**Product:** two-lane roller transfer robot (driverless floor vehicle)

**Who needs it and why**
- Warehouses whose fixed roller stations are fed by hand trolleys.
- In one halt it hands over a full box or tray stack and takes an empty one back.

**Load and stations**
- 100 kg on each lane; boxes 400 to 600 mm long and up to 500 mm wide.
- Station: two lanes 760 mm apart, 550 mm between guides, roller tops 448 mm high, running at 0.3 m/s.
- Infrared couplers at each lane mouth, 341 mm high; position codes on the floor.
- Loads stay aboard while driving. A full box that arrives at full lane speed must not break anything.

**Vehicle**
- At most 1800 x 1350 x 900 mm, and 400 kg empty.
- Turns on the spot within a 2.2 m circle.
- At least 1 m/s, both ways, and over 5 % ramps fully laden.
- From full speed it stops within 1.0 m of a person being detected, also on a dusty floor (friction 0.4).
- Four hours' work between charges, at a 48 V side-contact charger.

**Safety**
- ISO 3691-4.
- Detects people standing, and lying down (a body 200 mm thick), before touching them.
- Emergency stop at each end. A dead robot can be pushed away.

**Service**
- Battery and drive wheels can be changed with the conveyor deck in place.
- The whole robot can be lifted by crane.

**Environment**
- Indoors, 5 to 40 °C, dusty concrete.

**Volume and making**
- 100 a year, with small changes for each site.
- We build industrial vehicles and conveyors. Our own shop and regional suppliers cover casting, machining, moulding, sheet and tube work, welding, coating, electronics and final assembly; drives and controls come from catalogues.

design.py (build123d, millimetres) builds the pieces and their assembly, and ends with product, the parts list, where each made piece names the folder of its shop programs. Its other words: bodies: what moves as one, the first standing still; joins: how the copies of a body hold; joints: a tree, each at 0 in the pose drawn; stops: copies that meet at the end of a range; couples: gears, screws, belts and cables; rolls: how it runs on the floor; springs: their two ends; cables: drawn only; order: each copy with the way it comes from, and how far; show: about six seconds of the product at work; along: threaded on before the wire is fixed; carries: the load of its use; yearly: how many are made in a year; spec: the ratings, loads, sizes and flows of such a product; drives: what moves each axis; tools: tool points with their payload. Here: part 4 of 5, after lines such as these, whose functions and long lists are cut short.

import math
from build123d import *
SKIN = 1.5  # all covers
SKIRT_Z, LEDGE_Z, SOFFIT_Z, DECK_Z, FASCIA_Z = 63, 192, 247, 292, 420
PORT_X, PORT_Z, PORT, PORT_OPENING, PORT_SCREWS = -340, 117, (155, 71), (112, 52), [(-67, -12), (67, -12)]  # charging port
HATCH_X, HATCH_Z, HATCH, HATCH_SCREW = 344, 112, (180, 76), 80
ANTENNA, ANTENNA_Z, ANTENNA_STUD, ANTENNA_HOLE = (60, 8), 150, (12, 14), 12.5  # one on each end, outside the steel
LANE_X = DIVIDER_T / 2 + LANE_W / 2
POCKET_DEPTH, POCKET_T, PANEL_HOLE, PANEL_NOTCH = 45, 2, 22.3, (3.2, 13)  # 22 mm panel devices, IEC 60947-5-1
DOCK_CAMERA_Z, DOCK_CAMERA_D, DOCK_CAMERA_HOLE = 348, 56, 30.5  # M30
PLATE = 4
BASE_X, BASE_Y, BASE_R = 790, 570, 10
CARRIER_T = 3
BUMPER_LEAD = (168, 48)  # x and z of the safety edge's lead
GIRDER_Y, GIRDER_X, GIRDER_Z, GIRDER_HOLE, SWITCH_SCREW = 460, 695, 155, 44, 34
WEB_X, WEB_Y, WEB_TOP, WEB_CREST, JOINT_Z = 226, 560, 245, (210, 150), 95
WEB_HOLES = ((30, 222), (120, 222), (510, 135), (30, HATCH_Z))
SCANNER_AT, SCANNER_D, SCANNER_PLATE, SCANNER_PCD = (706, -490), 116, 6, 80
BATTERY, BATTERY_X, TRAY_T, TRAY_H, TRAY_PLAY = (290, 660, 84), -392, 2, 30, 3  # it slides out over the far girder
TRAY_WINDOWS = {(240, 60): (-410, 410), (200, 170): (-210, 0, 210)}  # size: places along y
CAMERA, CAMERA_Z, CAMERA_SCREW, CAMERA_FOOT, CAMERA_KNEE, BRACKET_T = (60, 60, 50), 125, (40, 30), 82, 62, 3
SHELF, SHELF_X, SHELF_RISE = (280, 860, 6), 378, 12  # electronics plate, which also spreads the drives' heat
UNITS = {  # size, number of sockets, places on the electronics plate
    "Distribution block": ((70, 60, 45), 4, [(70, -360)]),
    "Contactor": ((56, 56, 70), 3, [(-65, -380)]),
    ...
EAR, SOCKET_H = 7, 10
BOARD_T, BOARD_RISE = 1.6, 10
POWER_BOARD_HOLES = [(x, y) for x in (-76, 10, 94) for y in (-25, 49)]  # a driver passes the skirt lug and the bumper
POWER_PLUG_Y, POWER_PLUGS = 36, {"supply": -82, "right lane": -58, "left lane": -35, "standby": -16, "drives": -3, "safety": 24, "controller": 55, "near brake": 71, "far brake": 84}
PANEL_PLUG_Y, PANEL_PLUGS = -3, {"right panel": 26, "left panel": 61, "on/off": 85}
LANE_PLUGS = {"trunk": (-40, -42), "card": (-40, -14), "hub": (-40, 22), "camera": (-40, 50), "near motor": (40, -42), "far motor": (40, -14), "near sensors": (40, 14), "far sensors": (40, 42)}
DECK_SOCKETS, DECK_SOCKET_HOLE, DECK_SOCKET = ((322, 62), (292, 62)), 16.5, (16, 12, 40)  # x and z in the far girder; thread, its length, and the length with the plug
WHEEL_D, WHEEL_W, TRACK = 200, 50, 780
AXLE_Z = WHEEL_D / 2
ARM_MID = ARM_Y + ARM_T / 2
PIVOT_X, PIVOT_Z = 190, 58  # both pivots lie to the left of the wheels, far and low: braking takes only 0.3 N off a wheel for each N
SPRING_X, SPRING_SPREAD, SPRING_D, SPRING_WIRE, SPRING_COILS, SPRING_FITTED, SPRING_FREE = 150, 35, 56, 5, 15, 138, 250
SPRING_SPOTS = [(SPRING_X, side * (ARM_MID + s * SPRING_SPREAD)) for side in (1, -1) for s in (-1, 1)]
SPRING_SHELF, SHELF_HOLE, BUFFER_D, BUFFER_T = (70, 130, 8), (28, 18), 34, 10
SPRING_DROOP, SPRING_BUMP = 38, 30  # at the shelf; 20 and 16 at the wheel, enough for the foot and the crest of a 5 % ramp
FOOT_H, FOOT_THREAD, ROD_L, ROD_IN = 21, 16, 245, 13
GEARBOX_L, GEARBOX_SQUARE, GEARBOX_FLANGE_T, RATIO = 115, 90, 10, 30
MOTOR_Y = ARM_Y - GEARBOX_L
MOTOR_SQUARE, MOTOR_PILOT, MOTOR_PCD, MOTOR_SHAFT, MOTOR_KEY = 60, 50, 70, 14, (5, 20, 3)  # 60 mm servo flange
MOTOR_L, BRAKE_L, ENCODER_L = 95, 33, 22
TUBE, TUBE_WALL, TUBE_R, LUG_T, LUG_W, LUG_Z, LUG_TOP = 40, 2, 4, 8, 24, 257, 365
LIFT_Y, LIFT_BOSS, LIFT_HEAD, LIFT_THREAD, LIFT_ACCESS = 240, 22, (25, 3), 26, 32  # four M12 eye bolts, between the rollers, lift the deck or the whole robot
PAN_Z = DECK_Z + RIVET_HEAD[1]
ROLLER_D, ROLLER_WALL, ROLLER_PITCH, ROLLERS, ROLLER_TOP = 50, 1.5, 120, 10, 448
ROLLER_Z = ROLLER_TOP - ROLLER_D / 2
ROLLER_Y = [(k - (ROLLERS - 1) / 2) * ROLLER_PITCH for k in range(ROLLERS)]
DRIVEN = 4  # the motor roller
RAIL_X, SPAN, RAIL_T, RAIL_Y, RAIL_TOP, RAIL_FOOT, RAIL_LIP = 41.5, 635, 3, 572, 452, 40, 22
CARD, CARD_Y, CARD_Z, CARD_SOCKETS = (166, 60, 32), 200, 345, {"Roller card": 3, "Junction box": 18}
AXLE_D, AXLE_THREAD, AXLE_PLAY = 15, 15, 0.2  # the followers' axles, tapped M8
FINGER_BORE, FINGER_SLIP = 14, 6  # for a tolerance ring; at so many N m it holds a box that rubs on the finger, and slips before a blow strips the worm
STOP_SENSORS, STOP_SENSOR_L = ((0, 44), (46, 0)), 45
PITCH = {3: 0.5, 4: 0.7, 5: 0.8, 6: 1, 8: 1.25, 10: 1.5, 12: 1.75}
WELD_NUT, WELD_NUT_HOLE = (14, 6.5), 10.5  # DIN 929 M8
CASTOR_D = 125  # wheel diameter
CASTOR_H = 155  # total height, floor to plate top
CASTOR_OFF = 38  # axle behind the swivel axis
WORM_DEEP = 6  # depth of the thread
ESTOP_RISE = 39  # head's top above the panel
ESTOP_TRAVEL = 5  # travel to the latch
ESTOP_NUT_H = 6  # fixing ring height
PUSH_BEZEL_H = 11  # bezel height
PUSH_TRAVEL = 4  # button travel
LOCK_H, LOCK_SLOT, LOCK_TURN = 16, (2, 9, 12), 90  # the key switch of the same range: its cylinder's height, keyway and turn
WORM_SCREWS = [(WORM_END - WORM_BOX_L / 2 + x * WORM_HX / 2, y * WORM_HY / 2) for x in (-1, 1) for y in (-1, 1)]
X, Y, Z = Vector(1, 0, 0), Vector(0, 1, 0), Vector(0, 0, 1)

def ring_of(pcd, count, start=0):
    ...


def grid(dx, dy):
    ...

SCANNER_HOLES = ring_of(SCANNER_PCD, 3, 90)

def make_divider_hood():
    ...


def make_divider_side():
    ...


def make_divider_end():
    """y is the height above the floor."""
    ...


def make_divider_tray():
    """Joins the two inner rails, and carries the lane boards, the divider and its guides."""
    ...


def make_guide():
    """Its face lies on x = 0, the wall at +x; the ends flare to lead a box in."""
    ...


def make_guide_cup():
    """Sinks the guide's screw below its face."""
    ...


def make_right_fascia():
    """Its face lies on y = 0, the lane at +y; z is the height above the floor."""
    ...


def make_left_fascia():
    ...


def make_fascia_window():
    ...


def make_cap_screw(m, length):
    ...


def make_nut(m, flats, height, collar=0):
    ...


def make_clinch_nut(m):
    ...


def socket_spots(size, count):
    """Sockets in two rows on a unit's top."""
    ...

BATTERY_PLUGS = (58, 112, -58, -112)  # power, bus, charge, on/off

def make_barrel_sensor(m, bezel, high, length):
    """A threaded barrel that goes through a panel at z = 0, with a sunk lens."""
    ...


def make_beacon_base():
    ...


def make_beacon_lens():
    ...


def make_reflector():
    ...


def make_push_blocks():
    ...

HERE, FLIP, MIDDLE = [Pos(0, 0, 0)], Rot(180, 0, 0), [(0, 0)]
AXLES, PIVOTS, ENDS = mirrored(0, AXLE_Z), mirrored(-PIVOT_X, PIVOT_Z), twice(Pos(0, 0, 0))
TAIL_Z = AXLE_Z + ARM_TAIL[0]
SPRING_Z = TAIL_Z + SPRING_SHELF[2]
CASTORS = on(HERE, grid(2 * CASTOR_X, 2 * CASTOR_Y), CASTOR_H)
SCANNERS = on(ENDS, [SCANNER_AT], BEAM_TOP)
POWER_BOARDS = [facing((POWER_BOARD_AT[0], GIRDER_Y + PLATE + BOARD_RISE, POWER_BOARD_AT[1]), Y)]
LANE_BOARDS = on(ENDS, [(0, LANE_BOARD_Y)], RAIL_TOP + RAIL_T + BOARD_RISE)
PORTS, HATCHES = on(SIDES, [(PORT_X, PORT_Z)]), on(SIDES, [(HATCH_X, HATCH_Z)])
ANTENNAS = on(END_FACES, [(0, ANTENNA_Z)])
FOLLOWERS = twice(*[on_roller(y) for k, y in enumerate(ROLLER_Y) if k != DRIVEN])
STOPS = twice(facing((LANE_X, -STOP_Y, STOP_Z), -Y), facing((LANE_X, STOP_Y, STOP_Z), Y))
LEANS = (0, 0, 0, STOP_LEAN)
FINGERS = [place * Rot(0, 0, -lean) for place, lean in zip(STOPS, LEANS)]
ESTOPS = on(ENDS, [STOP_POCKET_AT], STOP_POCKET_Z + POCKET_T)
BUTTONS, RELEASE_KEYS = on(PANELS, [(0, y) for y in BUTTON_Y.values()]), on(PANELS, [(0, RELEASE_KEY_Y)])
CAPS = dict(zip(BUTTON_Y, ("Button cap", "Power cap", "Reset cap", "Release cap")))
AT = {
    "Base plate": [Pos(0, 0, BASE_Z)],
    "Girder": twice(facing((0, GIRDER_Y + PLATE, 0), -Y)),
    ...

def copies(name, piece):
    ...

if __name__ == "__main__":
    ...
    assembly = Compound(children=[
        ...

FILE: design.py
        *copies("Key switch contacts", make_push_blocks()),  # Key switch contacts
        *copies("Beacon base", make_beacon_base()),  # Beacon base
        *copies("Beacon lens", make_beacon_lens()),  # Beacon lens
        *copies("Beacon nut", make_nut(22, 27, 6)),  # Beacon nut
        *copies("Divider tray", make_divider_tray()),  # Divider tray
        *copies("Tray screw", make_cap_screw(5, 10)),  # Tray screw
        *copies("Divider hood", make_divider_hood()),  # Divider hood
        *copies("Divider side", make_divider_side()),  # Divider side
        *copies("Divider end", make_divider_end()),  # Divider end
        *copies("Reflector", make_reflector()),  # Reflector
        *copies("Docking camera", make_barrel_sensor(30, DOCK_CAMERA_D, 10, 45)),  # Docking camera
        *copies("Docking camera nut", make_nut(30, 36, 5)),  # Docking camera nut
        *copies("Guide", make_guide()),  # Guide
        *copies("Guide cup", make_guide_cup()),  # Guide cup
        *copies("Guide screw", make_cap_screw(5, 12)),  # Guide screw
        *copies("Guide nut", make_clinch_nut(5)),  # Guide nut
        *copies("Right fascia", make_right_fascia()),  # Right fascia
        *copies("Left fascia", make_left_fascia()),  # Left fascia
        *copies("Fascia window", make_fascia_window()),  # Fascia window
        *copies("Docking sensor", make_barrel_sensor(18, 22, 3, 45)),  # Docking sensor
        *copies("Docking sensor nut", make_nut(18, 24, 4)),  # Docking sensor nut
    ])


# ---------------------------------------------------------------- the product
def every(*names):
    return [f"{name}-{k + 1}" for name in names for k in range(len(AT[name]))]


def share(k, parts, *names):
    """The copies of the k-th of several like assemblies."""
    return [copy for name in names for n in [len(AT[name]) // parts] for copy in every(name)[k * n:(k + 1) * n]]


def half(k, *names):
    return share(k, 2, *names)


def pairs(first, second, word):
    """Joins each of the second copies to its one of the first."""
    return [[copy, first[k * len(first) // len(second)], word] for k, copy in enumerate(second)]


def turned_by(k, v):
    """A point or a way, for the first end (k = 0) or the second."""
    v = Vector(v)
    return [round(c, 3) + 0 for c in (v.X * (1 - 2 * k), v.Y * (1 - 2 * k), v.Z)]


def point(place, x=0, y=0, z=0):
    return (place * Pos(x, y, z)).position


def made(material, finish, *names, **more):
    return {name: {"folder": name.lower().replace(" ", "_"), "material": material, "finish": finish, **more} for name in names}


def standard(size, *names):
    return {name: {"bought": size} for name in names}


def unit(bought, parts):
    """A bought unit; parts: name: (material, finish, grams, threads ...)."""
    return {name: {"bought": bought, "material": material, "finish": finish, "grams": grams, **({"threads": threads} if threads else {})} for name, (material, finish, grams, *threads) in parts.items()}


def thread(male, d, pitch, start, end):
    return {"male": male, "d": d, "pitch": pitch, "from": list(start), "to": list(end)}


def tapped(m, spots, z0, z1):
    return [thread(False, m, PITCH[m], (x, y, z0), (x, y, z1)) for x, y in spots]


def panel_nut(m, pitch, height, grams):
    return "brass", "nickel", grams, thread(False, m, pitch, (0, 0, 0), (0, 0, height))


S235, S355, DC01, ALU, ALU_SHEET = "mild steel S235", "structural steel S355", "steel DC01", "aluminium 6061-T6", "aluminium 5052-H32"
ORANGE, GREY, ZINC, BLACK = "#ee6c1c paint", "dark grey paint", "zinc steel", "black plastic"

pieces = {
    **made(S235, GREY, "Base plate", "Girder", "Cross web", "Bumper carrier", "Skirt lug", "Pivot lug", "Middle post", "Short post", "Battery tray"),
    **made(S355, GREY, "Castor beam"),
    **made(S235, GREY, "Spring foot", threads=tapped(12, MIDDLE, FOOT_H, FOOT_H - FOOT_THREAD)),
    **made(S235, GREY, "Swing arm", "Pivot boss", "Spring shelf", "Long tube", "Post tube", "Middle tube", "End tube", "Cover lug", "Fascia lug", "Rail pad"),
    **made(S235, GREY, "Lifting boss", threads=tapped(12, MIDDLE, TUBE, TUBE - LIFT_THREAD)),
    **made(S235, "black zinc", "Inner rail", "Outer rail"),
    **made(S235, ZINC, "Battery clamp", "Camera bracket", "Torque plate", "Wall bracket", "Divider tray", "Pin keeper"),
    **made(S355, "black paint", "Stop finger"),
    **made("steel C45", "blackened steel", "Pivot pin", "Hub housing", "Bearing spacer", "Inner spacer", "Stop shaft"),
    **made("alloy steel 42CrMo4", "blackened steel", "Hub shaft"),
    **made(DC01, ORANGE, "Side cover", "Hatch frame", "Hatch", "Port frame", "Port plate", "Side band", "End skirt", "End ledge", "End neck", "Ledge tongue", "Corner facet", "Corner step", "End band", "End soffit"),
    **made(DC01, ORANGE, "Wall shell", "Wall top", "Stop pocket", "Button pocket", "Divider hood", "Divider side", "Divider end", "Right fascia", "Left fascia"),
    **made("stainless steel 304", "stainless steel", "Guide", "Guide cup"),
    **made(ALU_SHEET, "aluminium", "Electronics plate", "Lane pan", "Scanner bracket"),
    **made(ALU, "aluminium", "Wheel centre", "Spring seat", "Stop beam", "Stop housing"),
    **made(ALU, "black paint", "Rosette"),
    **made(ALU_SHEET, "black paint", "Name plate"),
    **made("acetal (POM)", BLACK, "Charging block"),
    **made("acrylic", "#2a0c0c plastic", "Facet window", "Fascia window"),
    **made("copper", "copper", "Charging contact", "Contact sleeve"),
    **made("rubber NBR", "black rubber", "Buffer", "Battery pad"),
    **made("TPU", "#55502c rubber", "Finger pad"),
    **made("spring steel", "spring steel", "Wheel spring"),
    **made("FR4", "green", "Lane board", "Power board"),
    **standard("ISO4762 M3x16", "Photocell screw", "Load sensor screw"),
    **standard("ISO4762 M4x8", "Camera screw", "Camera foot screw", "Switchgear screw", "Unit screw", "Card screw"),
    **standard("ISO4762 M4x16", "Coupler screw"),
    **standard("ISO4762 M4x25", "Stop motor screw"),
    **standard("ISO4762 M5x10", "Clamp screw", "Torque screw", "Wall bracket screw", "Tray screw"),
    **standard("ISO4762 M5x12", "Scanner screw", "Scanner bracket screw", "Guide screw"),
    **standard("ISO4762 M5x16", "Motor screw", "Contact screw"),
    **standard("ISO4762 M6x16", "Beam screw", "Keeper screw"),
    **standard("ISO4762 M6x25", "Stop screw"),
    **standard("ISO4762 M6x20", "Gearbox screw"),
    **standard("ISO4762 M8x16", "Rail screw", "Castor screw"),
    **standard("ISO4017 M8x16", "Axle screw"),
    **standard("ISO4762 M8x20", "Pivot screw", "Wheel screw", "Housing screw"),
    **standard("ISO4762 M10x25", "Post screw"),
    **standard("ISO7380 M3x6", "Board screw"),
    **standard("ISO7380 M4x6", "Hatch screw"),
    **standard("ISO7380 M4x10", "Port screw"),
    **standard("ISO7380 M4x12", "Plate screw", "Pan screw"),
    "Cover screw": {"bought": "ISO10642 M6x12", "finish": "blackened steel"},
    **standard("ISO10642 M4x12", "Pad screw"),
    **standard("ISO4026 M5x6", "Set screw"),
    **standard("ISO7089 M8", "Rail washer"),
    **unit("heavy washer DIN 7349 10.5 x 25 x 4, steel", {"Post washer": (ZINC, ZINC, 12.7)}),
    **unit("large washer ISO 7093 13 x 37 x 3, steel", {"Buffer washer": (ZINC, ZINC, 22.2)}),
    **unit("hexagon weld nut DIN 929 M8, steel", {"Castor nut": ("steel", GREY, 6.3, *tapped(8, MIDDLE, WELD_NUT[1], -0.9))}),
    **standard("ISO7040 M12", "Preload nut"),
    **standard("ISO4035 M12", "Rod nut"),
    **standard("ISO4035 M10x1", "Axle nut"),
    **standard("ISO4035 M8x1", "Sensor nut"),
    **standard(f"ROD M12x{ROD_L}", "Spring rod"),
    **standard("CLINCH M3", "Pan nut"),
    **standard("CLINCH M4", "Card nut"),
    **standard("CLINCH M5", "Clamp nut", "Rail nut", "Guide nut"),
    **unit("blind rivet nut M4, reduced head, sheet 0.5-3, steel", {"Rivet nut": (ZINC, ZINC, 1.1, *tapped(4, MIDDLE, -5.5, -10))}),
    **standard("BEARING 6205", "Hub bearing inner", "Hub bearing outer"),
    **unit("shaft circlip DIN 471 25 x 1.2, groove 23.9 x 1.3", {"Shaft circlip": ("spring steel", "blackened spring steel", 1.8)}),
    **unit("bore circlip DIN 472 52 x 2, groove 55 x 2.15", {"Bore circlip": ("spring steel", "blackened spring steel", 8.8)}),
    **unit("parallel key DIN6885 A 6 x 6 x 25, steel C45", {"Hub key": ("steel C45", "bright steel", 6.7)}),
    **unit("parallel key DIN6885 A 5 x 5 x 20, steel C45", {"Motor key": ("steel C45", "bright steel", 3.7)}),
    **unit(f"tolerance ring for a 12 shaft in a 14 bore, 10 long, slipping at {FINGER_SLIP} N m", {"Tolerance ring": ("spring steel", "stainless steel", 1)}),
    **unit("nylon thrust washer 12.2 x 24 x 0.5", {"Finger washer": ("pa6", "white plastic", 0.2)}),
    **unit("peelable shim 16.2 x 28 x 1, leaves of 0.05", {"Pivot shim": ("stainless steel", "stainless steel", 3.2)}),
    **unit("flanged sintered bush 16 x 22 x 16, flange 28 x 3", {"Pivot bush": ("sintered bronze", "bronze", 24)}),
    **unit("flanged sintered bush 12 x 18 x 12, flange 24 x 3", {"Stop bush": ("sintered bronze", "bronze", 15)}),
    **unit("male-female hexagon standoff M4 x 12 + 6, 7 across flats, brass", {"Plate standoff": ("brass", "brass", 4, thread(True, 4, 0.7, (0, 0, -1.05), (0, 0, -6)), *tapped(4, MIDDLE, SHELF_RISE, SHELF_RISE - 8))}),
    **unit("male-female hexagon standoff M3 x 10 + 6, 5.5 across flats, brass", {"Board standoff": ("brass", "brass", 2.2, thread(True, 3, 0.5, (0, 0, -0.75), (0, 0, -6)), *tapped(3, MIDDLE, BOARD_RISE, BOARD_RISE - 6))}),
    **{name: {"bought": f"nylon snap bushing for a 30 mm hole, bore 27, {panel} mm panel", "material": "PA6", "finish": BLACK, "grams": 1.6, "flexible": True} for name, panel in (("Web grommet", PLATE), ("Girder grommet", PLATE), ("Rail grommet", RAIL_T), ("Pan grommet", SKIN))},
    **unit("crimp ring terminal M5, 10 mm2", {"Cable lug": ("copper", "tin", 4)}),
    **unit("elastic ribbed belt 3 PJ 376, for rollers 120 apart, loads to 300 kg", {"Belt": ("rubber EPDM", "black rubber", 9)}),
    **unit("swivel castor, top plate 100 x 85, 125 x 37 polyurethane, 200 kg", {"Castor plate": (ZINC, ZINC, 304), "Castor fork": (ZINC, ZINC, 430), "Castor wheel": ("TPU", "grey", 358)}),
    **unit("press-on tyre 200/50-140, polyurethane of 92 Shore A cast on a steel band, 700 kg", {"Tyre band": ("steel", "steel", 895), "Tyre": ("TPU", "#b8452a rubber", 820)}),
    **unit("planetary gearbox 80, 30:1, 110 N m, sealed, hollow keyed output 20", {
        "Gearbox housing": ("steel", "black paint", 1600, *tapped(5, ring_of(MOTOR_PCD, 4, 45), -GEARBOX_L, 12 - GEARBOX_L)), "Gearbox carrier": ("steel", "steel", 850), "Gearbox sun": ("steel", "steel", 130)}),
    **unit("brushless servo motor 60 flange, 48 V 400 W, 1.27 N m, 3000 rpm, with 24 V spring brake and a SIL 2 sine encoder with two outputs", {
        "Motor case": ("aluminium", "black paint", 420), "Motor winding": ("copper", "copper", 520), "Motor rotor": ("steel", "steel", 430), "Motor brake": ("steel", "blackened steel", 420), "Motor encoder": ("pa6", BLACK, 90)}),
    **unit("motor roller 50 x 635, 24 V 50 W brushless with Hall sensors, 20:1 planetary, 2.5 N m, 115 rpm, PJ head, sprung hexagon", {
        "Motor roller stator": ("steel", "steel", 1700, thread(True, 10, 1, (0, 0, SPAN + 2 * RAIL_T - 0.5), (0, 0, SPAN + 20))), "Motor roller tube": ("steel", "bright zinc steel", 1100),
        "Motor roller head": ("pa6", BLACK, 130), "Motor roller cap": ("pa6", BLACK, 70)}),
    **unit("conveyor roller 50 x 1.5 x 635, zinc-plated steel, sealed 6002 bearings, PJ head, axle 15 tapped M8, 110 kg", {
        "Roller axle": ("steel", "steel", 865, *tapped(8, MIDDLE, AXLE_PLAY / 2, AXLE_PLAY / 2 + AXLE_THREAD), *tapped(8, MIDDLE, SPAN - AXLE_PLAY / 2, SPAN - AXLE_PLAY / 2 - AXLE_THREAD)),
        "Roller tube": ("steel", "bright zinc steel", 980), "Roller head": ("pa6", BLACK, 130), "Roller cap": ("pa6", BLACK, 70)}),
    **unit("worm gear motor 24 V 30 rpm, 1.8 N m, 58 x 40, shaft 8 mm", {
        "Stop gearbox": ("zinc alloy", "zinc alloy", 230, *tapped(4, WORM_SCREWS, 0, -WORM_DEEP)), "Stop motor": ("nickel steel", "nickel", 160), "Stop motor tags": ("brass", "brass", 0.2), "Stop motor shaft": ("steel", "steel", 19)}),
    **unit("inductive proximity sensor M8 x 45, 24 V, 2 mm range", {"Stop sensor": ("brass", "nickel", 14, thread(True, 8, 1, (0, 0, 0), (0, 0, -STOP_SENSOR_L)))}),
    **unit("lithium iron phosphate battery pack 48 V 40 Ah, 60 A, 120 A for 10 s, with protection board, thermistors, a soft-starting output switch worked from an isolated 12 V push-button input, and a fused charge port that is dead until docked", {"Battery": ("steel", "#2c4a78 paint", 22000)}),
    **unit("fuse holder with 70 A 80 V fuse, rear terminals", {"Fuse holder": ("pa6", BLACK, 120)}),
    **unit("battery isolator switch 48 V 100 A, two poles, rear terminals", {"Isolator": ("pa6", "red plastic", 220)}),
    **unit("fused distribution block 80 V, two poles, with 60 A, 15 A and 5 A fuses", {"Distribution block": ("pa6", "grey plastic", 210)}),
    **unit("fused distribution block 80 V, two poles, with two 25 A fuses and one of 5 A", {"Drive fuse block": ("pa6", "grey plastic", 170)}),
    **unit("DC contactor 48 V 100 A, 24 V coil, with mirror contact", {"Contactor": ("pa6", BLACK, 430)}),
    **unit("precharge unit 48 V: relay with 24 V coil, 22 ohm 50 W resistor and a ready contact", {"Precharge unit": ("aluminium", "aluminium", 160)}),
    **unit("servo drive 48 V, 12 A, 36 A peak, CANopen, with two-channel safe torque off and a 24 V logic supply", {"Servo drive": ("aluminium", "black paint", 450)}),
    **unit("DC-DC converter 48 V to 24 V, 480 W", {"Converter": ("aluminium", "aluminium", 750)}),
    **unit("safety controller 24 V 10 W, category 3, with one extension module: 32 inputs, 20 safe outputs, and a speed monitor for two encoders", {"Safety controller": ("pc", "yellow plastic", 780)}),
    **unit("DC standby pack 24 V 1.2 Ah, nickel metal hydride, with charger, thermistor and 2 A fuse", {"Standby pack": ("pc", "grey plastic", 650)}),
    **unit("fanless vehicle computer 24 V 35 W with CAN, RS485, Ethernet and WLAN on two antenna sockets", {"Main controller": ("aluminium", "dark grey paint", 1600)}),
    **unit("puck antenna 2.4 and 5 GHz, 60 x 8, M12 stud, with SMA socket", {
        "Antenna": ("abs", BLACK, 45, thread(True, 12, 1, (0, 0, 0), (0, 0, -ANTENNA_STUD[1]))), "Antenna nut": panel_nut(12, 1, 4, 4.6)}),
    **unit("panel socket M12 A-coded, 17 poles, 30 V 1.5 A, M16 thread, with its plug", {
        "Deck socket": ("brass", "nickel", 38, thread(True, 16, 1.5, (0, 0, 0), (0, 0, -DECK_SOCKET[1]))), "Deck socket nut": panel_nut(16, 1.5, 3, 2.8)}),
    **unit("motor roller driver card 24 V 4 A, 24 V run and direction inputs, 0-10 V speed, fault output", {"Roller card": ("pc", "light grey plastic", 250)}),
    **unit("sensor junction box 24 V, RS485, 16 ports and a 17-pole feed-through", {"Junction box": ("pa6", BLACK, 260)}),
    **unit("floor code camera 24 V 4 W with ring light", {"Floor camera": ("aluminium", "black paint", 250, *[thread(False, 4, 0.7, (CAMERA[0] / 2, y, z), (CAMERA[0] / 2 - 8, y, z)) for y, z in grid(*CAMERA_SCREW)])}),
    **unit("safety laser scanner 24 V 4 W, 275 degrees, 3 m, 8 switched fields", {"Scanner": ("aluminium", BLACK, 700, *tapped(5, SCANNER_HOLES, 0, 8))}),
    **unit("safety edge 37 x 22, EPDM with switch core, two corners, self-adhesive", {"Bumper": ("rubber EPDM", "#26262a rubber", 1500)}),
    **unit("voice alarm loudspeaker 24 V 5 W, panel mount", {"Speaker": ("abs", BLACK, 220)}),
    **unit("time-of-flight distance sensor 24 V, self-adhesive bezel 48 x 36", {"Side sensor": ("abs", BLACK, 35)}),
    **unit("polarised retro-reflective photoelectric sensor 24 V, 0.1 to 3 m, flat housing", {"Photocell": ("abs", BLACK, 25)}),
    **unit("corner-cube reflector 40 x 50 x 4, self-adhesive", {"Reflector": ("acrylic", "#5a1410 plastic", 8)}),
    **unit("photoelectric sensor 24 V with background suppression, red spot, cut-off set to 200 mm, flat housing", {"Load sensor": ("abs", BLACK, 25)}),
    **unit("optical data coupler 24 V, 8 bit, infrared", {"Optical coupler": ("abs", BLACK, 110)}),
    **unit("photoelectric docking sensor M18, 24 V", {"Docking sensor": ("pbt", "#2a0c0c plastic", 25, thread(True, 18, 1, (0, 0, 0), (0, 0, -30))), "Docking sensor nut": panel_nut(18, 1, 4, 8.5)}),
    **unit("docking code camera M30, 24 V 2 W, RS485", {"Docking camera": ("aluminium", "#2e2c26 paint", 110, thread(True, 30, 1.5, (0, 0, 0), (0, 0, -30))), "Docking camera nut": panel_nut(30, 1.5, 5, 17.5)}),
    **unit("LED beacon 70 mm, three colours, 24 V 3 W, M22 stud", {"Beacon base": ("pc", BLACK, 90, thread(True, 22, 1.5, (0, 0, 0), (0, 0, -18))), "Beacon lens": ("pc", "#e6e4f4 plastic", 50), "Beacon nut": panel_nut(22, 1.5, 6, 12.5)}),
    **unit("emergency stop button 22 mm, 40 mm head, twist release, 3 NC", {
        "Emergency stop body": ("pa6", BLACK, 14, thread(True, 22, 1.5, (0, 0, -13), (0, 0, -0.5))), "Emergency stop head": ("pa6", "red plastic", 14),
        "Emergency stop nut": ("pa6", "grey plastic", 4, thread(False, 22, 1.5, (0, 0, -POCKET_T - ESTOP_NUT_H), (0, 0, -POCKET_T))), "Emergency stop contacts": ("pa6", "grey plastic", 38)}),
    **unit("industrial push button 22 mm, momentary, flush, 2 NO, with a coloured cap", {
        "Button barrel": ("pa66", BLACK, 12, thread(True, 22, 1.5, (0, 0, -1), (0, 0, -14))),
        **{cap: ("pc", f"{colour} plastic", 2.5) for cap, colour in zip(CAPS.values(), ("green", "white", "blue", "black"))},
        "Button nut": ("pa66", "grey plastic", 3, thread(False, 22, 1.5, (0, 0, -POCKET_T), (0, 0, -POCKET_T - 5))), "Button contacts": ("pa66", "grey plastic", 30)}),
    **unit("key switch 22 mm, two positions, key comes out at off only, 2 NO", {
        "Key switch barrel": ("pa66", BLACK, 12, thread(True, 22, 1.5, (0, 0, -1), (0, 0, -14))), "Key switch lock": ("zinc alloy", "chrome", 32),
        "Key switch nut": ("pa66", "grey plastic", 3, thread(False, 22, 1.5, (0, 0, -POCKET_T), (0, 0, -POCKET_T - 5))), "Key switch contacts": ("pa66", "grey plastic", 30)}),
}

# ---- Bodies, joints, drives
bodies, joints, couples, drives, stops, springs = {"frame": ["Base plate-1"]}, [], [], [], [], []


def joint(name, on_body, members, at, axis, kind="hinge", **more):
    bodies[name] = members
    joints.append({"name": name, "type": kind, "on": on_body, "moves": name, "at": turned_by(0, at), "axis": turned_by(0, axis), **more})


def swing(shelf, buffer):
    """The arm's angle at which a face of its shelf meets a buffer's outer edge; both heights are above the pivot."""
    reach = PIVOT_X + SPRING_X + BUFFER_D / 2
    return round(math.degrees(math.asin(shelf / math.hypot(reach, buffer)) - math.atan(buffer / reach)), 2)


DROOP, BUMP = swing(TAIL_Z - PIVOT_Z, TAIL_Z - PIVOT_Z - SPRING_DROOP), swing(SPRING_Z - PIVOT_Z, SPRING_Z - PIVOT_Z + SPRING_BUMP)
SIDE_NAMES, LANE_NAMES, STOP_NAMES = ("far", "near"), ("right", "left"), ("right near", "right far", "left far", "left near")
for k, side in enumerate(SIDE_NAMES):
    arm, wheel, rotor = f"{side} arm", f"{side} wheel", f"{side} rotor"
    joint(arm, "frame", half(k, "Swing arm", "Pivot boss", "Spring shelf", "Pivot bush", "Hub housing", "Hub bearing outer", "Bearing spacer", "Bore circlip", "Housing screw", "Gearbox housing", "Gearbox screw",
                             "Motor case", "Motor winding", "Motor brake", "Motor encoder", "Motor screw"), point(PIVOTS[k], z=ARM_MID), Y, range=[BUMP, DROOP])
    joint(wheel, arm, half(k, "Tyre", "Tyre band", "Wheel centre", "Wheel screw", "Hub shaft", "Hub bearing inner", "Inner spacer", "Shaft circlip", "Hub key", "Gearbox carrier"), point(AXLES[k], z=TRACK / 2), Y)
    joint(rotor, arm, half(k, "Motor rotor", "Motor key", "Gearbox sun"), point(AXLES[k], z=MOTOR_Y), Y)
    couples.append({"follows": rotor, "drive": wheel, "ratio": RATIO, "between": half(k, "Gearbox sun", "Gearbox carrier"), "unit": True})
    drives.append({"joint": wheel, "by": half(k, "Motor winding", "Motor rotor"), "rated": 34, "peak": 100, "speed": 600, "brake": True})  # 1.27 N m x 30 x 0.9; 1.05 m/s
    stops += [{"joint": arm, "at": angle, "between": [*half(k, "Spring shelf"), half(k, "Buffer")[n]]} for angle, n in ((DROOP, 0), (BUMP, 2))]
    springs += [{"copy": copy, "from": [arm, [*spot, SPRING_Z]], "to": ["frame", [*spot, SPRING_Z + SPRING_FITTED]]} for copy, spot in zip(half(k, "Wheel spring"), SPRING_SPOTS[2 * k:])]

for k, place in enumerate(CASTORS):
    joint(f"castor {k + 1} swivel", "frame", share(k, 4, "Castor fork"), point(place), Z)
    joint(f"castor {k + 1} wheel", f"castor {k + 1} swivel", share(k, 4, "Castor wheel"), point(place, -CASTOR_OFF, 0, CASTOR_D / 2 - CASTOR_H), Y)


def follower(lane, k, *names):
    """The copies of the follower at the k-th roller place of a lane."""
    return share(lane * (ROLLERS - 1) + k - (k > DRIVEN), len(FOLLOWERS), *names)


OUTWARD = [*range(DRIVEN - 1, -1, -1), *range(DRIVEN + 1, ROLLERS)]  # the followers, from the motor roller to each end
for lane, side in enumerate(LANE_NAMES):
    names = [f"{side} lane" if k == DRIVEN else f"{side} roller {k + 1}" for k in range(ROLLERS)]
    heads = [half(lane, "Motor roller head")[0] if k == DRIVEN else follower(lane, k, "Roller head")[0] for k in range(ROLLERS)]
    for k, y in enumerate(ROLLER_Y):
        members = half(lane, "Motor roller tube", "Motor roller head", "Motor roller cap") if k == DRIVEN else follower(lane, k, "Roller tube", "Roller head", "Roller cap")
        joint(names[k], "frame", members, turned_by(lane, (LANE_X, y, ROLLER_Z)), X)
    for k in OUTWARD:
        before = k + 1 if k < DRIVEN else k - 1
        couples.append({"follows": names[k], "drive": names[before], "between": [heads[k], heads[before]], "belt": half(lane, "Belt")[min(k, before)]})
    drives.append({"joint": names[DRIVEN], "by": half(lane, "Motor roller stator", "Motor roller tube"), "rated": 2.5, "peak": 6, "speed": 690})  # 0.3 m/s

for k, name in enumerate(STOP_NAMES):
    joint(f"{name} stop", "frame", share(k, 4, "Stop finger", "Finger pad", "Pad screw", "Stop shaft", "Tolerance ring", "Set screw", "Stop motor shaft"), point(STOPS[k]), point(STOPS[k]) - point(STOPS[k], z=1), range=[-LEANS[k], 90 - LEANS[k]])
    drives.append({"joint": f"{name} stop", "by": share(k, 4, "Stop gearbox", "Stop motor shaft"), "rated": 1.8, "peak": 3, "speed": 144, "brake": True})  # the bridge's current limit sets the peak; the worm holds, there is no brake

for k, side in enumerate(LANE_NAMES):
    joint(f"{side} emergency stop", "frame", half(k, "Emergency stop head"), point(ESTOPS[k], z=ESTOP_RISE), -Z, "slide", range=[0, ESTOP_TRAVEL])
    for job, cap in CAPS.items():
        joint(f"{side} {job} button", "frame", half(k, cap), point(AT[cap][k], z=PUSH_BEZEL_H), -Z, "slide", range=[0, PUSH_TRAVEL])
    joint(f"{side} release key", "frame", half(k, "Key switch lock"), point(RELEASE_KEYS[k], z=PUSH_BEZEL_H), -Z, range=[0, LOCK_TURN])

# ---- Joins. Frames and arms are MIG welded, skins TIG welded and ground; facets, hatch frames and port frames are spot welded.
# Every screw without a lock nut goes in with medium thread locker, but for those of the charging contacts and the hatches.
joins = [
    *pairs(every("Base plate"), every("Girder", "Cross web", "Bumper carrier", "Skirt lug", "Pivot lug", "Spring foot"), "weld"),
    *pairs(every("Girder"), every("Middle post"), "weld"),
    *[[girder, other, "weld"] for girder in every("Girder") for other in every("Cross web", "Castor beam", "Battery tray")],
    *pairs(every("Cross web")[1:], every("Pivot lug"), "weld"),
    *pairs(every("Castor beam"), every("Short post"), "weld"),
    *pairs(every("Castor beam")[::-1], every("Castor nut"), "weld"),
    *pairs(every("Post tube"), every("Lifting boss"), "weld"),
    *[[long, cross, "weld"] for long in every("Long tube") for cross in every("Post tube", "Middle tube", "End tube")],
    *pairs(every("Long tube"), every("Rail pad"), "weld"),
    *[join for k in (0, 1) for join in pairs(half(k, "Long tube"), half(k, "Cover lug")[:-3] + half(k, "Fascia lug"), "weld") + pairs(half(k, "End tube"), half(k, "Cover lug")[-3:], "weld")],
    *[join for first, second in (("Swing arm", "Pivot boss"), ("Swing arm", "Spring shelf"), ("Side cover", "Hatch frame"), ("Side cover", "Port frame"), ("End skirt", "End ledge"), ("End soffit", "End neck"), ("End neck", "Ledge tongue"), ("End skirt", "Corner facet"),
                                 ("End skirt", "Corner step"), ("End band", "End soffit"), ("Wall shell", "Wall top"), ("Wall top", "Stop pocket"), ("Wall top", "Button pocket"), ("Divider hood", "Divider end"),
                                 ("Divider hood", "Divider side"), ("Divider side", "Divider end"), ("Guide", "Guide cup")) for join in pairs(every(first), every(second), "weld")],
    *[join for first, second in (("Pivot boss", "Pivot bush"), ("Hub shaft", "Hub bearing inner"), ("Lane pan", "Pan nut"),
                                 ("Battery tray", "Clamp nut"), ("Stop shaft", "Tolerance ring"), ("Tolerance ring", "Stop finger")) for join in pairs(every(first), every(second), "press")],
    *[[nut, rail, "press"] for k in (0, 1) for rail, nuts in zip(half(k, "Inner rail", "Outer rail"), (half(k, "Rail nut")[:2], half(k, "Rail nut")[2:] + half(k, "Card nut"))) for nut in nuts],
    *[[nut, (half(k, "Wall bracket")[0], "Divider tray-1")[n // 2], "press"] for k in (0, 1) for n, nut in enumerate(half(k, "Guide nut"))],
    *pairs(every("Long tube"), every("Rivet nut"), "crimp"),
    *pairs(every("Stop housing"), every("Stop bush")[::2], "press"),
    *pairs(every("Stop beam"), every("Stop bush")[1::2], "press"),
    *[[buffer, half(k, "Spring rod")[n % 2], "press"] for k in (0, 1) for n, buffer in enumerate(half(k, "Buffer"))],
    *[join for first, second in (("Hub housing", "Bore circlip"), ("Hub shaft", "Shaft circlip"), ("Cross web", "Web grommet"), ("Girder", "Girder grommet"), ("Lane pan", "Pan grommet")) for join in pairs(every(first), every(second), "snap")],
    *[join for k in (0, 1) for join in pairs(half(k, "Inner rail", "Outer rail"), half(k, "Rail grommet"), "snap")],
    *pairs(every("Wheel centre"), every("Tyre band"), "press"),
    *[join for first, second in (("Bumper carrier", "Bumper"), ("Battery clamp", "Battery pad"), ("Corner facet", "Facet window"), ("End skirt", "Side sensor")) for join in pairs(every(first), every(second), "glue")],
    *pairs(every("Left fascia"), every("Fascia window")[::2], "glue"),
    *pairs(every("Right fascia"), every("Fascia window")[1::2], "glue"),
    *pairs(every("Divider hood", "Divider side"), every("Reflector"), "glue"),
    ["Name plate-1", "End skirt-2", "glue"],
]


# ---- Order of assembly
# For service: the far side cover (two screws) gives the battery, the fuses and the deck's four plugs; either side cover a wheel's screws, and the wheel drops out below;
# an end skirt (three) its scanner; the divider (four) the lane boards and belts. A wall lifts 360 on the slack of its leads, which then unplug.
# For the drives and the units on the electronics plate the deck comes off (four plugs, four screws), on four eye bolts.
def put(names, way=Z, travel=40, k=0):
    return {"put": names, "from": turned_by(k, way), "travel": travel}


def first(names):
    return {"put": names}


def group(name, steps, way, travel, k=0):
    """Built aside, then put in as one."""
    return [{"group": name, "steps": steps}, put([f"@{name}"], way, travel, k)]


def drive_steps(k):
    def of(*names):
        return half(k, *names)

    def bearing(n):
        return [of("Hub bearing outer")[n], of("Hub bearing inner")[n]]

    housing = [first(of("Hub housing")), put(bearing(1), -Y, 70, k)]  # a slip fit; both bearings then go on to the shaft under a tube on their inner rings
    hub = [first(of("Hub shaft")), *group(f"hub housing {k + 1}", housing, -Y, 110, k), put(of("Inner spacer"), -Y, 90, k), put(of("Bearing spacer"), -Y, 90, k), put(bearing(0), -Y, 70, k),
           put(of("Bore circlip"), -Y, 50, k), put(of("Shaft circlip"), -Y, 50, k), put(of("Hub key"), Z, 20)]
    motor = [first(of("Motor case", "Motor winding", "Motor rotor", "Motor brake", "Motor encoder")), put(of("Motor key"), Z, 20)]
    gearmotor = [first(of("Gearbox housing", "Gearbox carrier", "Gearbox sun")), *group(f"motor {k + 1}", motor, -Y, 45, k), put(of("Motor screw"), -Y, 25, k)]
    wheel = [first(of("Wheel centre")), put(of("Tyre band", "Tyre"), -Y, 60, k)]
    arm = [first(of("Swing arm")), put(of("Pivot boss"), Y, 70, k), put(of("Spring shelf")), put(of("Pivot bush")[:1], -Y, 25, k), put(of("Pivot bush")[1:], Y, 25, k),
           *group(f"hub {k + 1}", hub, Y, 60, k), put(of("Housing screw"), Y, 35, k), *group(f"gearmotor {k + 1}", gearmotor, -Y, 45, k), put(of("Gearbox screw"), -Y, 35, k),
           *group(f"wheel {k + 1}", wheel, Y, 50, k), put(of("Wheel screw"), Y, 30, k)]
    return [*group(f"drive {k + 1}", arm, Z, 260), put(of("Pivot shim")), put(of("Pivot pin"), -Y, 150, k), put(of("Pin keeper"), -Y, 10, k), put(of("Pivot screw", "Keeper screw"), -Y, 30, k),
            put(of("Buffer")[2:], Z, 145), put(of("Wheel spring"), Z, 175), put(of("Spring seat"), Z, 135), put(of("Preload nut"), Z, 130)]


def roller_steps(lane, k):
    """A follower is tipped into the belt from its neighbour, takes the next belt on its head, and is drawn to its holes. The belt is listed after it"""
    screws = follower(lane, k, "Axle screw")
    return [put(follower(lane, k, "Roller axle", "Roller tube", "Roller head", "Roller cap"), Z, 60), put(screws[:1], -X, 20, lane), put(screws[1:], X, 20, lane),
            {"put": [half(lane, "Belt")[k - (k > DRIVEN)]], "in_place": "wound"}]


def stop_steps(k):
    def of(*names):
        return share(k, 4, *names)

    out = point(STOPS[k], z=1) - point(STOPS[k])
    flat_side = point(FINGERS[k], 1) - point(FINGERS[k])
    finger = [first(of("Stop finger")), put(of("Tolerance ring"), out, 15), put(of("Finger pad"), -out, 10), put(of("Pad screw"), -out, 20)]
    motor = [first(of("Stop gearbox", "Stop motor", "Stop motor tags", "Stop motor shaft")), put(of("Stop shaft"), out, 25), put(of("Set screw"), flat_side, 15)]
    beam = [first(of("Stop beam")), put(of("Stop bush")[1:], out, 20)]
    steps = [first(of("Stop housing")), put(of("Stop bush")[:1], -out, 35), *group(f"stop motor {k + 1}", motor, -out, 65), put(of("Stop motor screw"), out, 50), put(of("Stop sensor"), -out, 35),
             put(of("Sensor nut"), -out, 25), put(of("Finger washer")[:1], out, 35), *group(f"finger {k + 1}", finger, out, 35), put(of("Finger washer")[1:], out, 20),
             *group(f"stop beam {k + 1}", beam, out, 25), put(of("Stop screw"), out, 35)]
    return group(f"stop {k + 1}", steps, X, 20, k // 2)


def lane_steps(k):
    """Rails, stop beams and motor roller make a rigid frame first; the followers then drop in one by one."""
    def of(*names):
        return half(k, *names)

    outer = [first(of("Outer rail")), put(of("Rail nut")[2:6], -Z, 10), put(of("Rail nut")[6:] + of("Card nut"), -X, 10, k)]
    steps = [first(of("Inner rail")), put(of("Rail nut")[:2], -Z, 10), put(of("Rail grommet")[:3], X, 15, k), *stop_steps(2 * k), *stop_steps(2 * k + 1), put(of("Beam screw")[:4], -X, 25, k),
             put(of("Motor roller stator", "Motor roller tube", "Motor roller head", "Motor roller cap"), X, 20, k),
             *group(f"outer rail {k + 1}", outer, X, 30, k), put(of("Beam screw")[4:], X, 25, k), put(of("Rail grommet")[3:], X, 15, k), put(of("Torque plate"), X, 25, k), put(of("Torque screw", "Axle nut"), X, 25, k),
             *[step for n in OUTWARD for step in roller_steps(k, n)], put(of("Roller card", "Junction box"), X, 50, k), put(of("Card screw"), X, 15, k)]
    return [*group(f"lane {k + 1}", steps, Z, 120), put(of("Rail washer"), Z, 170), put(of("Rail screw"), Z, 170)]


def rosette_steps(k, start, end, way):
    return [put(half(k, name)[start:end], way, 20, k) for name in ("Rosette", "Cover screw")]


def end_steps(k):
    def of(*names):
        return half(k, *names)

    band = [first(of("End band")), put(of("End soffit"), -Z, 15), put(of("End neck"), -Z, 15), put(of("Ledge tongue"), -Z, 15)]
    cover = [first(of("End skirt")), put(of("Corner facet"), Y - X, 20, k), put(of("Corner step"), -Z, 70), put(of("End ledge"), Z, 20),
             put(of("Facet window"), Y - X, 15, k), put(of("Side sensor"), -Y, 30, k), put(of("Antenna"), X, 20, k), put(of("Antenna nut"), -X, 20, k), *([put(every("Name plate"), -Y, 10)] if k else [])]
    return [*group(f"end band {k + 1}", band, X, 250, k), *rosette_steps(k, 11, 14, X), put(of("Scanner"), X, 180, k), put(of("Scanner screw"), -Z, 20),
            *group(f"end cover {k + 1}", cover, X, 250, k), *rosette_steps(k, 8, 11, X)]


def wall_steps(k):
    def of(*names):
        return half(k, *names)

    bracket = [first(of("Wall bracket")), put(of("Guide nut")[:2], X, 10, k), put(of("Photocell"), X, 20, k), put(of("Photocell screw"), X, 25, k)]
    wall = [first(of("Wall top")), put(of("Stop pocket", "Button pocket"), -Z, 20), put(of("Wall shell"), X, 140, k),
            put(of("Emergency stop body", "Emergency stop head"), Z, 70), put(of("Emergency stop nut"), -Z, 20), put(of("Emergency stop contacts"), -Z, 20),
            put(of("Button barrel", *CAPS.values(), "Key switch barrel", "Key switch lock"), Z, 70), put(of("Button nut", "Key switch nut"), -Z, 25), put(of("Button contacts", "Key switch contacts"), -Z, 20),
            put(of("Beacon base", "Beacon lens"), Z, 30), put(of("Beacon nut"), -Z, 25)]
    return [*group(f"wall bracket {k + 1}", bracket, Z, 30), put(of("Wall bracket screw"), Z, 20), *group(f"wall {k + 1}", wall, Z, 360), *rosette_steps(k, 14, 17, X)]


def guide_steps(n):
    k, way = n // 2, (-X, X)[n % 2]
    guide = [first(share(n, 4, "Guide")), put(share(n, 4, "Guide cup"), -way, 20, k)]
    return [*group(f"guide {n + 1}", guide, way, 30, k), put(share(n, 4, "Guide screw"), way, 30, k)]


def fascia_steps(k):
    def of(*names):
        return half(k, *names)

    def fascia(n, name):
        steps = [first(of(name)), put(of("Fascia window")[n:n + 1], Y, 10, k), put(of("Docking sensor")[n:n + 1], -Y, 55, k), put(of("Docking sensor nut")[n:n + 1], Y, 50, k)]
        return group(f"{name.lower()} {k + 1}", steps, -Y, 60, k)

    return [*fascia(0, "Left fascia"), *fascia(1, "Right fascia"), *rosette_steps(k, 4, 8, -Y)]


def side_steps(k):
    def of(*names):
        return half(k, *names)

    block = [first(every("Charging block")), put(every("Charging contact"), -Y, 20), put(every("Contact sleeve"), Y, 15), put(every("Cable lug"), Y, 10), put(every("Contact screw"), Y, 25)]
    port = [put(every("Speaker"), Y, 50)] if k else group("charging port", block, -Y, 40)
    cover = [first(of("Side cover")), put(of("Hatch frame", "Port frame"), Y, 15, k), put(of("Port plate"), -Y, 10, k), *port, put(of("Port screw"), -Y, 15, k), put(of("Hatch"), -Y, 10, k), put(of("Hatch screw"), -Y, 15, k)]
    return [put(of("Side band"), -Y, 120, k), *group(f"side cover {k + 1}", cover, -Y, 120, k), *rosette_steps(k, 0, 4, -Y)]


def clamp_steps(k):
    clamp = {"group": f"clamp {k + 1}", "steps": [first(half(k, "Battery clamp")), put(half(k, "Battery pad"), -Z, 15)]}
    return [clamp, {"put": [f"@clamp {k + 1}"], "path": [[0, 0, 2], turned_by(k, Y * 320)]}, put(half(k, "Clamp screw"), Z, 15)]


def for_both(steps):
    return [step for k in (0, 1) for step in steps(k)]


deck_frame = [first(["Long tube-1"]), put(every("Post tube", "Middle tube", "End tube"), Y), put(["Long tube-2"], Y), put(every("Rail pad")),
              *for_both(lambda k: [put(half(k, "Cover lug")[:-3] + half(k, "Fascia lug"), -Y, 20, k), put(half(k, "Cover lug")[-3:], X, 20, k)]), put(every("Lifting boss"), -Z, 50)]
electronics = [first(every("Electronics plate")), put(every(*UNITS)), put(every("Unit screw"), Z, 15)]
ON_GIRDER = len(POWER_BOARD_HOLES)  # so many of the boards' standoffs and screws
power_board = [put(every("Board standoff")[:ON_GIRDER], Y, 140), put(every("Power board"), Y, 20), put(every("Board screw")[:ON_GIRDER], Y, 130), put(every("Deck socket"), Y, 20), put(every("Deck socket nut"), -Y, 15)]
camera = [first(every("Camera bracket")), put(every("Floor camera"), -X, 20), put(every("Camera screw"), X, 15)]
divider = [first(every("Divider hood")), put(every("Divider side"), -X, 20), *for_both(lambda k: [put(half(k, "Divider end"), -Y, 20, k)]),
           *for_both(lambda k: [put(half(k, "Docking camera"), -Y, 55, k), put(half(k, "Docking camera nut"), Y, 50, k), put(half(k, "Reflector"), X, 10, k)])]
tray = [first(every("Divider tray")), *for_both(lambda k: [put(half(k, "Guide nut")[2:], -X, 10, k)]), put(every("Board standoff")[ON_GIRDER:], Z, 15)]
deck = [
    *deck_frame, put(every("Rivet nut"), Z, 15), *for_both(lambda k: group(f"pan {k + 1}", [first(half(k, "Lane pan")), put(half(k, "Pan nut"), -Z, 10)], Z, 90)),
    put(every("Pan grommet", "Pan screw", "Optical coupler", "Load sensor"), Z, 20), put(every("Coupler screw", "Load sensor screw"), Z, 20),
    *for_both(lane_steps), *group("divider tray", tray, Z, 40), put(every("Tray screw"), Z, 15), put(every("Lane board")), put(every("Board screw")[ON_GIRDER:], Z, 15),
    *group("divider", divider, Z, 260), *for_both(wall_steps), *[step for n in range(4) for step in guide_steps(n)], *for_both(fascia_steps),
]
order = [
    first(every("Base plate")), put(every("Girder")), put(every("Cross web"), Z, 130), put(every("Pivot lug", "Middle post", "Spring foot", "Bumper carrier")), put(every("Skirt lug")),
    put(every("Castor beam")), *group("battery tray", [first(every("Battery tray")), put(every("Clamp nut"), -Z, 10)], Z, 40), put(every("Short post", "Castor nut")),
    *for_both(lambda k: [put(half(k, "Web grommet"), X, 10, k), put(half(k, "Girder grommet"), -Y, 15, k), put(half(k, "Bumper"), X, 660, k)]),
    *[put(share(k, 4, "Castor plate", "Castor fork", "Castor wheel"), -Z, 140) for k in range(4)], put(every("Castor screw"), -Z, 140),
    put(every("Spring rod"), Z, 30), put(every("Rod nut"), Z, 235), put(every("Buffer washer"), Z, 235), put(half(0, "Buffer")[:2] + half(1, "Buffer")[:2], Z, 230),
    *group("floor camera", camera, Z, 40), put(every("Camera foot screw"), Z, 15), *for_both(drive_steps), *power_board,
    put(every("Plate standoff"), Z, 15), *group("electronics", electronics, Z, 220), put(every("Plate screw"), Z, 15),
    put(every("Fuse holder"), Y, 20), put(every("Isolator"), -Y, 20), *for_both(lambda k: [put(half(k, "Switchgear screw"), Y, 15, k)]),
    put(every("Scanner bracket")), put(every("Scanner bracket screw"), Z, 20), put(every("Battery"), Y, 950), *for_both(clamp_steps),
    *group("deck", deck, Z, 60), put(every("Post washer"), Z, 220), put(every("Post screw"), Z, 230), *for_both(end_steps), *for_both(side_steps),
]

# ---- Electrics
# 48 V: battery (40 Ah, 60 A, 120 A for 10 s) > 70 A fuse > isolator > distribution block, on two single cores of 10 mm2. The charging contacts go to the battery's own fused port, which is dead until docked.
# On and off: the power button in either wall works the battery's own output switch. A press turns it on; the next has the controller shut down and turn it off; 3 s cut it whatever the controller does.
#   Off, the pack draws under 1 mA. The isolator behind the hatch is for service.
# 48 V to the drives: block, 60 A fuse > 10 mm2 > contactor (100 A) > 10 mm2 > drive fuse block, 25 A for each drive > 4 mm2 (32 A) > servo drives > motors.
#   A drive gives 12 A, 36 A peak, and draws 10 A, or 29 A for 2 s at peak torque and top speed.
#   The precharge unit lies across the contactor on 0.75 mm2, behind a 5 A fuse in each block, and fills the drives' capacitors through 22 ohm (2.4 A) before that closes.
# 24 V, 20 A: block, 15 A fuse > 2.5 mm2 > converter > power board, which fuses main controller (3 A), safety controller (2 A), the drives' logic (2 A), the brakes (2 A), the standby pack's charger (2 A),
#   each lane's motors (7.5 A) and the lanes' logic (3 A), and passes the RS485 bus on.
# Each wheel motor has four leads: phases and one encoder output to its drive, the other encoder output to the safety controller, and the brake (24 V, 0.3 A) to the power board.
# Stop circuit, two channels throughout. In: emergency stops, safety edges, scanners, both encoders, the buttons, and the back contacts of contactor and relays.
#   Out, 16 of 20: safe torque off of each drive (4), two relays in series for the brakes (2) and for each lane (2), contactor (1), precharge unit (1),
#   and three pairs (6) that choose among the 8 field sets of both scanners, by speed and direction down to a docking field.
#   A scanner's trip is a ramp stop: the drives brake at 1.5 m/s2 into the battery, which stays connected. At standstill, or at once if the encoders leave the ramp, torque goes off and the brakes close.
#   An emergency stop or safety edge does the same, cuts the lanes' motors at once, and opens the contactor after 0.8 s. Logic, sensors and beacons stay on; a welded contact bars the reset.
#   Laden and toward -X, that stop needs a friction of 0.29 on the level, 0.41 down a 5 % ramp and 0.49 at its foot. The field for top speed is 0.9 m long:
#   0.21 to respond, 0.44 to stop even at that foot on a dusty floor of 0.4, and the rest to spare.
# Brake release, so that a dead robot can be pushed: the standby pack lifts both brakes through two more force-guided relays in series, and lasts for two hours of it.
#   Their coils are fed through a 1 A fuse and the third contact of both emergency stops. A key switch gives both their plus; the second has its minus only while a release button is held.
#   So no single contact or short lifts the brakes, and an emergency stop closes them. The relays' back contacts and the button's second contact keep torque off, and bar the reset if one sticks.
#   Power, reset and release buttons and the key switch share their emergency stop's lead (16 of 17 cores), which plugs in at the junction box and at its deck socket.
# Main controller: CANopen to both drives and the battery; Ethernet to safety controller and floor camera; two antennas; side sensors and loudspeaker.
# Each lane board: 24 V, run, direction and 0-10 V speed to the roller card (4 A) > motor roller, and the card's fault back; one bridge for each stop motor (0.6 A, limited to 1.2); four stop sensors;
#   docking camera; junction box > five load sensors, two optical couplers, two docking sensors, beacon and start button.
#   A box is slowed 108 before its stop's pad: at rated torque 100 kg go from 0.3 to 0.05 m/s in 44. It is seen again 12 before the pad, and meets it with 0.13 J and some 350 N, the rollers' push included.
#   Should the slowing sensor fail, the roller's Hall count from the middle sensor slows it at the same place: an empty lane is lit, any box darkens it.
# The supply floats. Rails, deck frame and chassis are bonded through their screws' bare threads.
# Leads with several cores are drawn as one, and the ties that hold them at each grommet and under the pans aren't drawn
cables = []
POWER, SIGNAL, SAFETY = "orange rubber", "black rubber", "yellow rubber"


def cable(d, finish, *corners, k=0, body=None):
    """Straight runs between the corners, joined by bends of three diameters' radius and more. With a body."""
    corners = [Vector(c) for c in corners]
    ways = [(b - a).normalized() for a, b in zip(corners, corners[1:])]
    through = [(corners[0], ways[0])]
    for a, p, b, come, go in zip(corners, corners[1:], corners[2:], ways, ways[1:]):
        back = min(3.5 * d * max(math.tan(math.radians(come.get_angle(go)) / 2), 0.5), 0.48 * (p - a).length * (2 if a is corners[0] else 1), 0.48 * (b - p).length * (2 if b is corners[-1] else 1))
        through += [(p - come * back, come), (p + go * back, go)]
    through.append((corners[-1], ways[-1]))
    cables.append({"d": d, "finish": finish, "through": [[body if body and n >= len(through) - 2 else "frame", turned_by(k, p), turned_by(k, way)] for n, (p, way) in enumerate(through)]})


def socket(name, n, copy=0):
    size, count = UNITS[name][:2] if name in UNITS else (CARD, CARD_SOCKETS[name])
    return point(AT[name][copy], *socket_spots(size, count)[n], size[2] + SOCKET_H)


def plug(board, spot):
    return point(board, *spot, BOARD_T + 6)


def up_to(p, z):
    return Vector(p.X, p.Y, z)


def link(d, finish, a, b, z):
    cable(d, finish, a, up_to(a, z), up_to(b, z), b)


def into(p, z):
    """The last corners of a cable that drops into a socket."""
    return up_to(p, z), p


def hole(n, side, x, dy=0, dz=0):
    """In line with a grommet of the cross webs."""
    return Vector(x, side * WEB_HOLES[n][0] + dy, WEB_HOLES[n][1] + dz)


BAY, BAY_Z, GIRDER_IN, GIRDER_OUT, OVER = WEB_X + 50, WEB_HOLES[0][1], GIRDER_Y - 42, GIRDER_Y + 68, GIRDER_Z + 24
power_plug, bus_plug, charge_plug, switch_plug = (point(AT["Battery"][0], x, BATTERY[1] / 2 + SOCKET_H, BATTERY[2] / 2) for x in BATTERY_PLUGS)


def at_switchgear(x, side):
    return Vector(x, side * (GIRDER_Y + PLATE), HATCH_Z), Vector(x, side * GIRDER_IN, HATCH_Z)


def from_battery(start, z=HATCH_Z):
    """Out of a plug, and down through the tray's window."""
    y = max(TRAY_WINDOWS[240, 60]) - 8
    return start, (start.X, y, start.Z), (start.X, y, z)


def over_girder(start, z):
    """From a plug behind the far side cover, in over the girder, and on to the height z."""
    return start, (start.X, GIRDER_OUT, start.Z), (start.X, GIRDER_OUT, OVER), (start.X, GIRDER_IN, OVER), (start.X, GIRDER_IN - 70, z)


def from_power(name, z):
    return over_girder(plug(POWER_BOARDS[0], (POWER_PLUGS[name], POWER_PLUG_Y)), z)


cable(11, POWER, *from_battery(power_plug), at_switchgear(power_plug.X, 1)[0])
cable(11, POWER, at_switchgear(-HATCH_X - 10, 1)[0], hole(3, -1, -HATCH_X - 10, -5), hole(3, -1, -160, -5), hole(0, -1, -160, -5), hole(0, -1, HATCH_X - 6, -5), (HATCH_X - 6, -GIRDER_IN, BAY_Z), *at_switchgear(HATCH_X - 6, -1)[::-1])
cable(11, POWER, *at_switchgear(HATCH_X + 14, -1), (HATCH_X + 14, -GIRDER_IN, 195), *into(socket("Distribution block", 2), 195))
for copy, finish, y, loop, low in zip(AT["Cable lug"], ("red rubber", SIGNAL), (-505, -490), (-505, -470), (52, 72)):  # their loops let the side cover stand 250 off
    end = point(copy, 0, -22, 4)
    dx = (end.X - PORT_X) / 3
    cable(6, finish, *from_battery(charge_plug + X * dx), (charge_plug.X + dx, -200, HATCH_Z), (dx - HATCH_X, -GIRDER_IN, HATCH_Z), (dx - HATCH_X, y, HATCH_Z), (loop, y, HATCH_Z), (loop, end.Y, low), up_to(end, low), end)
link(11, POWER, socket("Distribution block", 0), socket("Contactor", 2), 175)
link(11, POWER, socket("Contactor", 1), socket("Drive fuse block", 0), 175)
link(5, POWER, socket("Distribution block", 3), socket("Precharge unit", 2), 130)
link(5, POWER, socket("Precharge unit", 1), socket("Drive fuse block", 2), 145)
for k in (0, 1):
    link(9, POWER, socket("Drive fuse block", 3 - 2 * k), socket("Servo drive", 3 - k, k), (160, 155)[k])
    link(4, SAFETY, socket("Safety controller", 9 - k), socket("Servo drive", 2 + k, k), (160, 210)[k])
link(4, SAFETY, socket("Safety controller", 6), socket("Contactor", 0), 180)
link(4, SAFETY, socket("Safety controller", 4), socket("Precharge unit", 0), 175)
link(7, POWER, socket("Distribution block", 1), socket("Converter", 0), 180)
for d, finish, name, end, z in ((7, POWER, "supply", socket("Converter", 1), 210), (5, SIGNAL, "standby", socket("Standby pack", 1), 240), (4, SIGNAL, "drives", socket("Servo drive", 4), 205),
                                (7, SAFETY, "safety", socket("Safety controller", 13), 180), (6, SIGNAL, "controller", socket("Main controller", 8), 155)):
    cable(d, finish, *from_power(name, z), *into(end, z))
link(4, SIGNAL, socket("Servo drive", 4) + X * 7, socket("Servo drive", 5, 1), 150)
link(5, SIGNAL, socket("Safety controller", 12), socket("Main controller", 4), 185)
link(4, SIGNAL, socket("Main controller", 6), socket("Servo drive", 5), 140)
link(4, SIGNAL, socket("Servo drive", 5) + X * 7, socket("Servo drive", 4, 1), 170)
cable(4, SIGNAL, *from_battery(bus_plug, HATCH_Z + 4), hole(3, 1, bus_plug.X, -6, 4), hole(3, 1, -180, -6, 4), hole(0, 1, -180, -6, 4), hole(0, 1, BAY, -6, 4), *into(socket("Main controller", 2), BAY_Z + 4))
panel_plug = {name: plug(POWER_BOARDS[0], (x, PANEL_PLUG_Y)) for name, x in PANEL_PLUGS.items()}
on_off = panel_plug["on/off"]
cable(4, SIGNAL, *from_battery(switch_plug), up_to(hole(2, 1, switch_plug.X, -7), HATCH_Z), hole(2, 1, -440, -7, -4), hole(2, 1, BAY + 20, -7, -4), (on_off.X - 20, GIRDER_OUT + 4, HATCH_Z + 12), (on_off.X, GIRDER_OUT + 4, on_off.Z), on_off)
cable(5, SIGNAL, (0, 0, CAMERA_Z + CAMERA[2] / 2 + SOCKET_H), (0, 0, 205), hole(0, 1, 120, 0, -6), hole(0, 1, BAY + 5, 0, -6), (BAY + 5, 85, 182), (310, 150, 182), *into(socket("Main controller", 0), 182))
speaker = point(PORTS[1], z=-40)
cable(4, SIGNAL, speaker, speaker - Y * 20, (HATCH_X + 10, speaker.Y - 20, 45), (HATCH_X + 10, GIRDER_Y + 26, 45), (HATCH_X, GIRDER_Y + 26, HATCH_Z), (HATCH_X, GIRDER_IN, HATCH_Z), (HATCH_X, GIRDER_IN, 150), *into(socket("Main controller", 5), 150))
for k, side in enumerate(SIDE_NAMES):  # each motor's cables hang in a loop, for the suspension
    s, tail = 1 - 2 * k, MOTOR_Y - MOTOR_L
    phases, encoder, monitor = socket("Servo drive", 1 - k, k), socket("Servo drive", k, k), socket("Safety controller", 1 - k)
    for d, finish, run, dy, dz, x, y, z, top in (
            (8, POWER, (phases, up_to(phases, BAY_Z + 4)), 5, 4, 0, tail + 14, MOTOR_SQUARE / 2 + 11, 215), (5, SIGNAL, (encoder, up_to(encoder, BAY_Z - 6)), 5, -6, 7, tail - BRAKE_L - 10, 38, 175),
            (5, SAFETY, (monitor, up_to(monitor, BAY_Z + 4)), -6, 4, -7, tail - BRAKE_L - 10, 38, 215), (4, SAFETY, from_power(f"{side} brake", (195, 190)[k]), -5, -5, 0, tail - 12, 38, 200)):
        cable(d, finish, *run, hole(1, s, BAY - 5 + 30 * (d == 4), s * dy, dz), hole(1, s, WEB_X - 40, s * dy, dz), (125, s * y, top - 45), (70, s * y, top), *into(Vector(x, s * y, AXLE_Z + z), top), body=f"{side} arm")

# Scanner, safety edge, side sensor and antenna of each end; those of the left end pass under the battery and its way out.
scanner_plug = point(SCANNERS[0], -SCANNER_D / 2 - 13, 0, SCANNER_PLATE + 12)
edge_lead, side_lead, stud = Vector(BUMPER_LEAD[0], -BASE_Y - CARRIER_T, BUMPER_LEAD[1]), point(AT["Side sensor"][0], z=-20), point(ANTENNAS[0], z=-ANTENNA_STUD[1])
cable(6, SAFETY, scanner_plug, (500, scanner_plug.Y, scanner_plug.Z), (500, -420, OVER), (500, -300, 195), *into(socket("Safety controller", 10), 195))
cable(6, SAFETY, turned_by(1, scanner_plug), (-600, -scanner_plug.Y, scanner_plug.Z), hole(2, 1, -560, -3, 4), hole(2, 1, BAY - 10, -3, 4), (BAY - 10, 485, OVER), (BAY - 10, 420, OVER), (BAY - 10, 300, 240), *into(socket("Safety controller", 5), 240))
cable(4, SAFETY, edge_lead, edge_lead + Y * 63, hole(2, -1, edge_lead.X), hole(2, -1, BAY - 15), (BAY - 15, -480, OVER), (BAY - 15, -420, OVER), (BAY - 15, -300, 170), *into(socket("Safety controller", 2), 170))
cable(4, SAFETY, turned_by(1, edge_lead), turned_by(1, edge_lead + Y * 63), hole(2, 1, -edge_lead.X, 0, -6), hole(2, 1, BAY - 22, 0, -6), (BAY - 22, 474, OVER - 6), (BAY - 22, 300, 200), *into(socket("Safety controller", 3), 200))
cable(4, SIGNAL, side_lead, side_lead + Y * 45, (540, -515, 145), (520, -490, OVER - 8), (520, -420, OVER), (520, -300, 185), *into(socket("Main controller", 10), 185))
cable(4, SIGNAL, turned_by(1, side_lead), turned_by(1, side_lead + Y * 45), hole(2, 1, -540, 6, 2), hole(2, 1, BAY, 6, 2), (BAY, 490, OVER - 8), (BAY, 440, OVER - 8), *into(socket("Main controller", 1), OVER - 8))
coax = [stud, (750, 0, ANTENNA_Z), (750, -160, ANTENNA_Z), (715, -160, HATCH_Z), (715, 0, 90), (535, 0, 90)]  # the loop lets the end skirt slide off
cable(4, SIGNAL, *coax, (535, 0, 150), *into(socket("Main controller", 11), 150))
cable(4, SIGNAL, *[turned_by(1, p) for p in coax], (-300, 35, 90), hole(3, 1, -265, 5, -3), hole(3, 1, -195, 5, -3), hole(0, 1, -195, 5, 4), hole(0, 1, BAY - 20, 5, 4), (BAY - 20, 90, 240), (BAY - 20, 160, 240), (300, 320, 150), *into(socket("Main controller", 3), 150))

# The deck, once for each lane. Its trunk and its stop lead run under the pans, over the far girder, and plug in behind the side cover.
lane_plug = {name: plug(LANE_BOARDS[0], spot) for name, spot in LANE_PLUGS.items()}
GAP_X, OUTSIDE, UNDER_PAN, UNDER_TUBE = 8, RAIL_X + SPAN + 85, DECK_Z - 17, DECK_Z - TUBE - 14  # between the inner rails; inside the wall; heights


def from_board(name, high, drop, y, z, dx=0):
    """Over the boards at a height, down between the inner rails at y = drop, and along to the grommet at y."""
    start, x = lane_plug[name] + Y * dx, GAP_X + dx
    return start, up_to(start, high), (x, drop, high), (x, drop, z), *([(x, y, z)] if drop != y else [])


def across(y, z):
    """Under the rollers, on the pan, and past the load sensor."""
    return (120, y, z), (190, 3 * y, PAN_Z + 5), (560, 3 * y, PAN_Z + 5), (630, y, z), (OUTSIDE, y, z)


def from_hub(n, out):
    start = socket("Junction box", n)
    return start, Vector(start.X + out, start.Y, start.Z)


def up_the_wall(n, out, z, turn, end):
    """With a loop to y = turn, so that the wall lifts clear before its leads are unplugged."""
    start, corner = from_hub(n, out)
    return start, corner, up_to(corner, z), (corner.X, turn, z), (end.X, turn, z + 40), up_to(end, z + 40), end
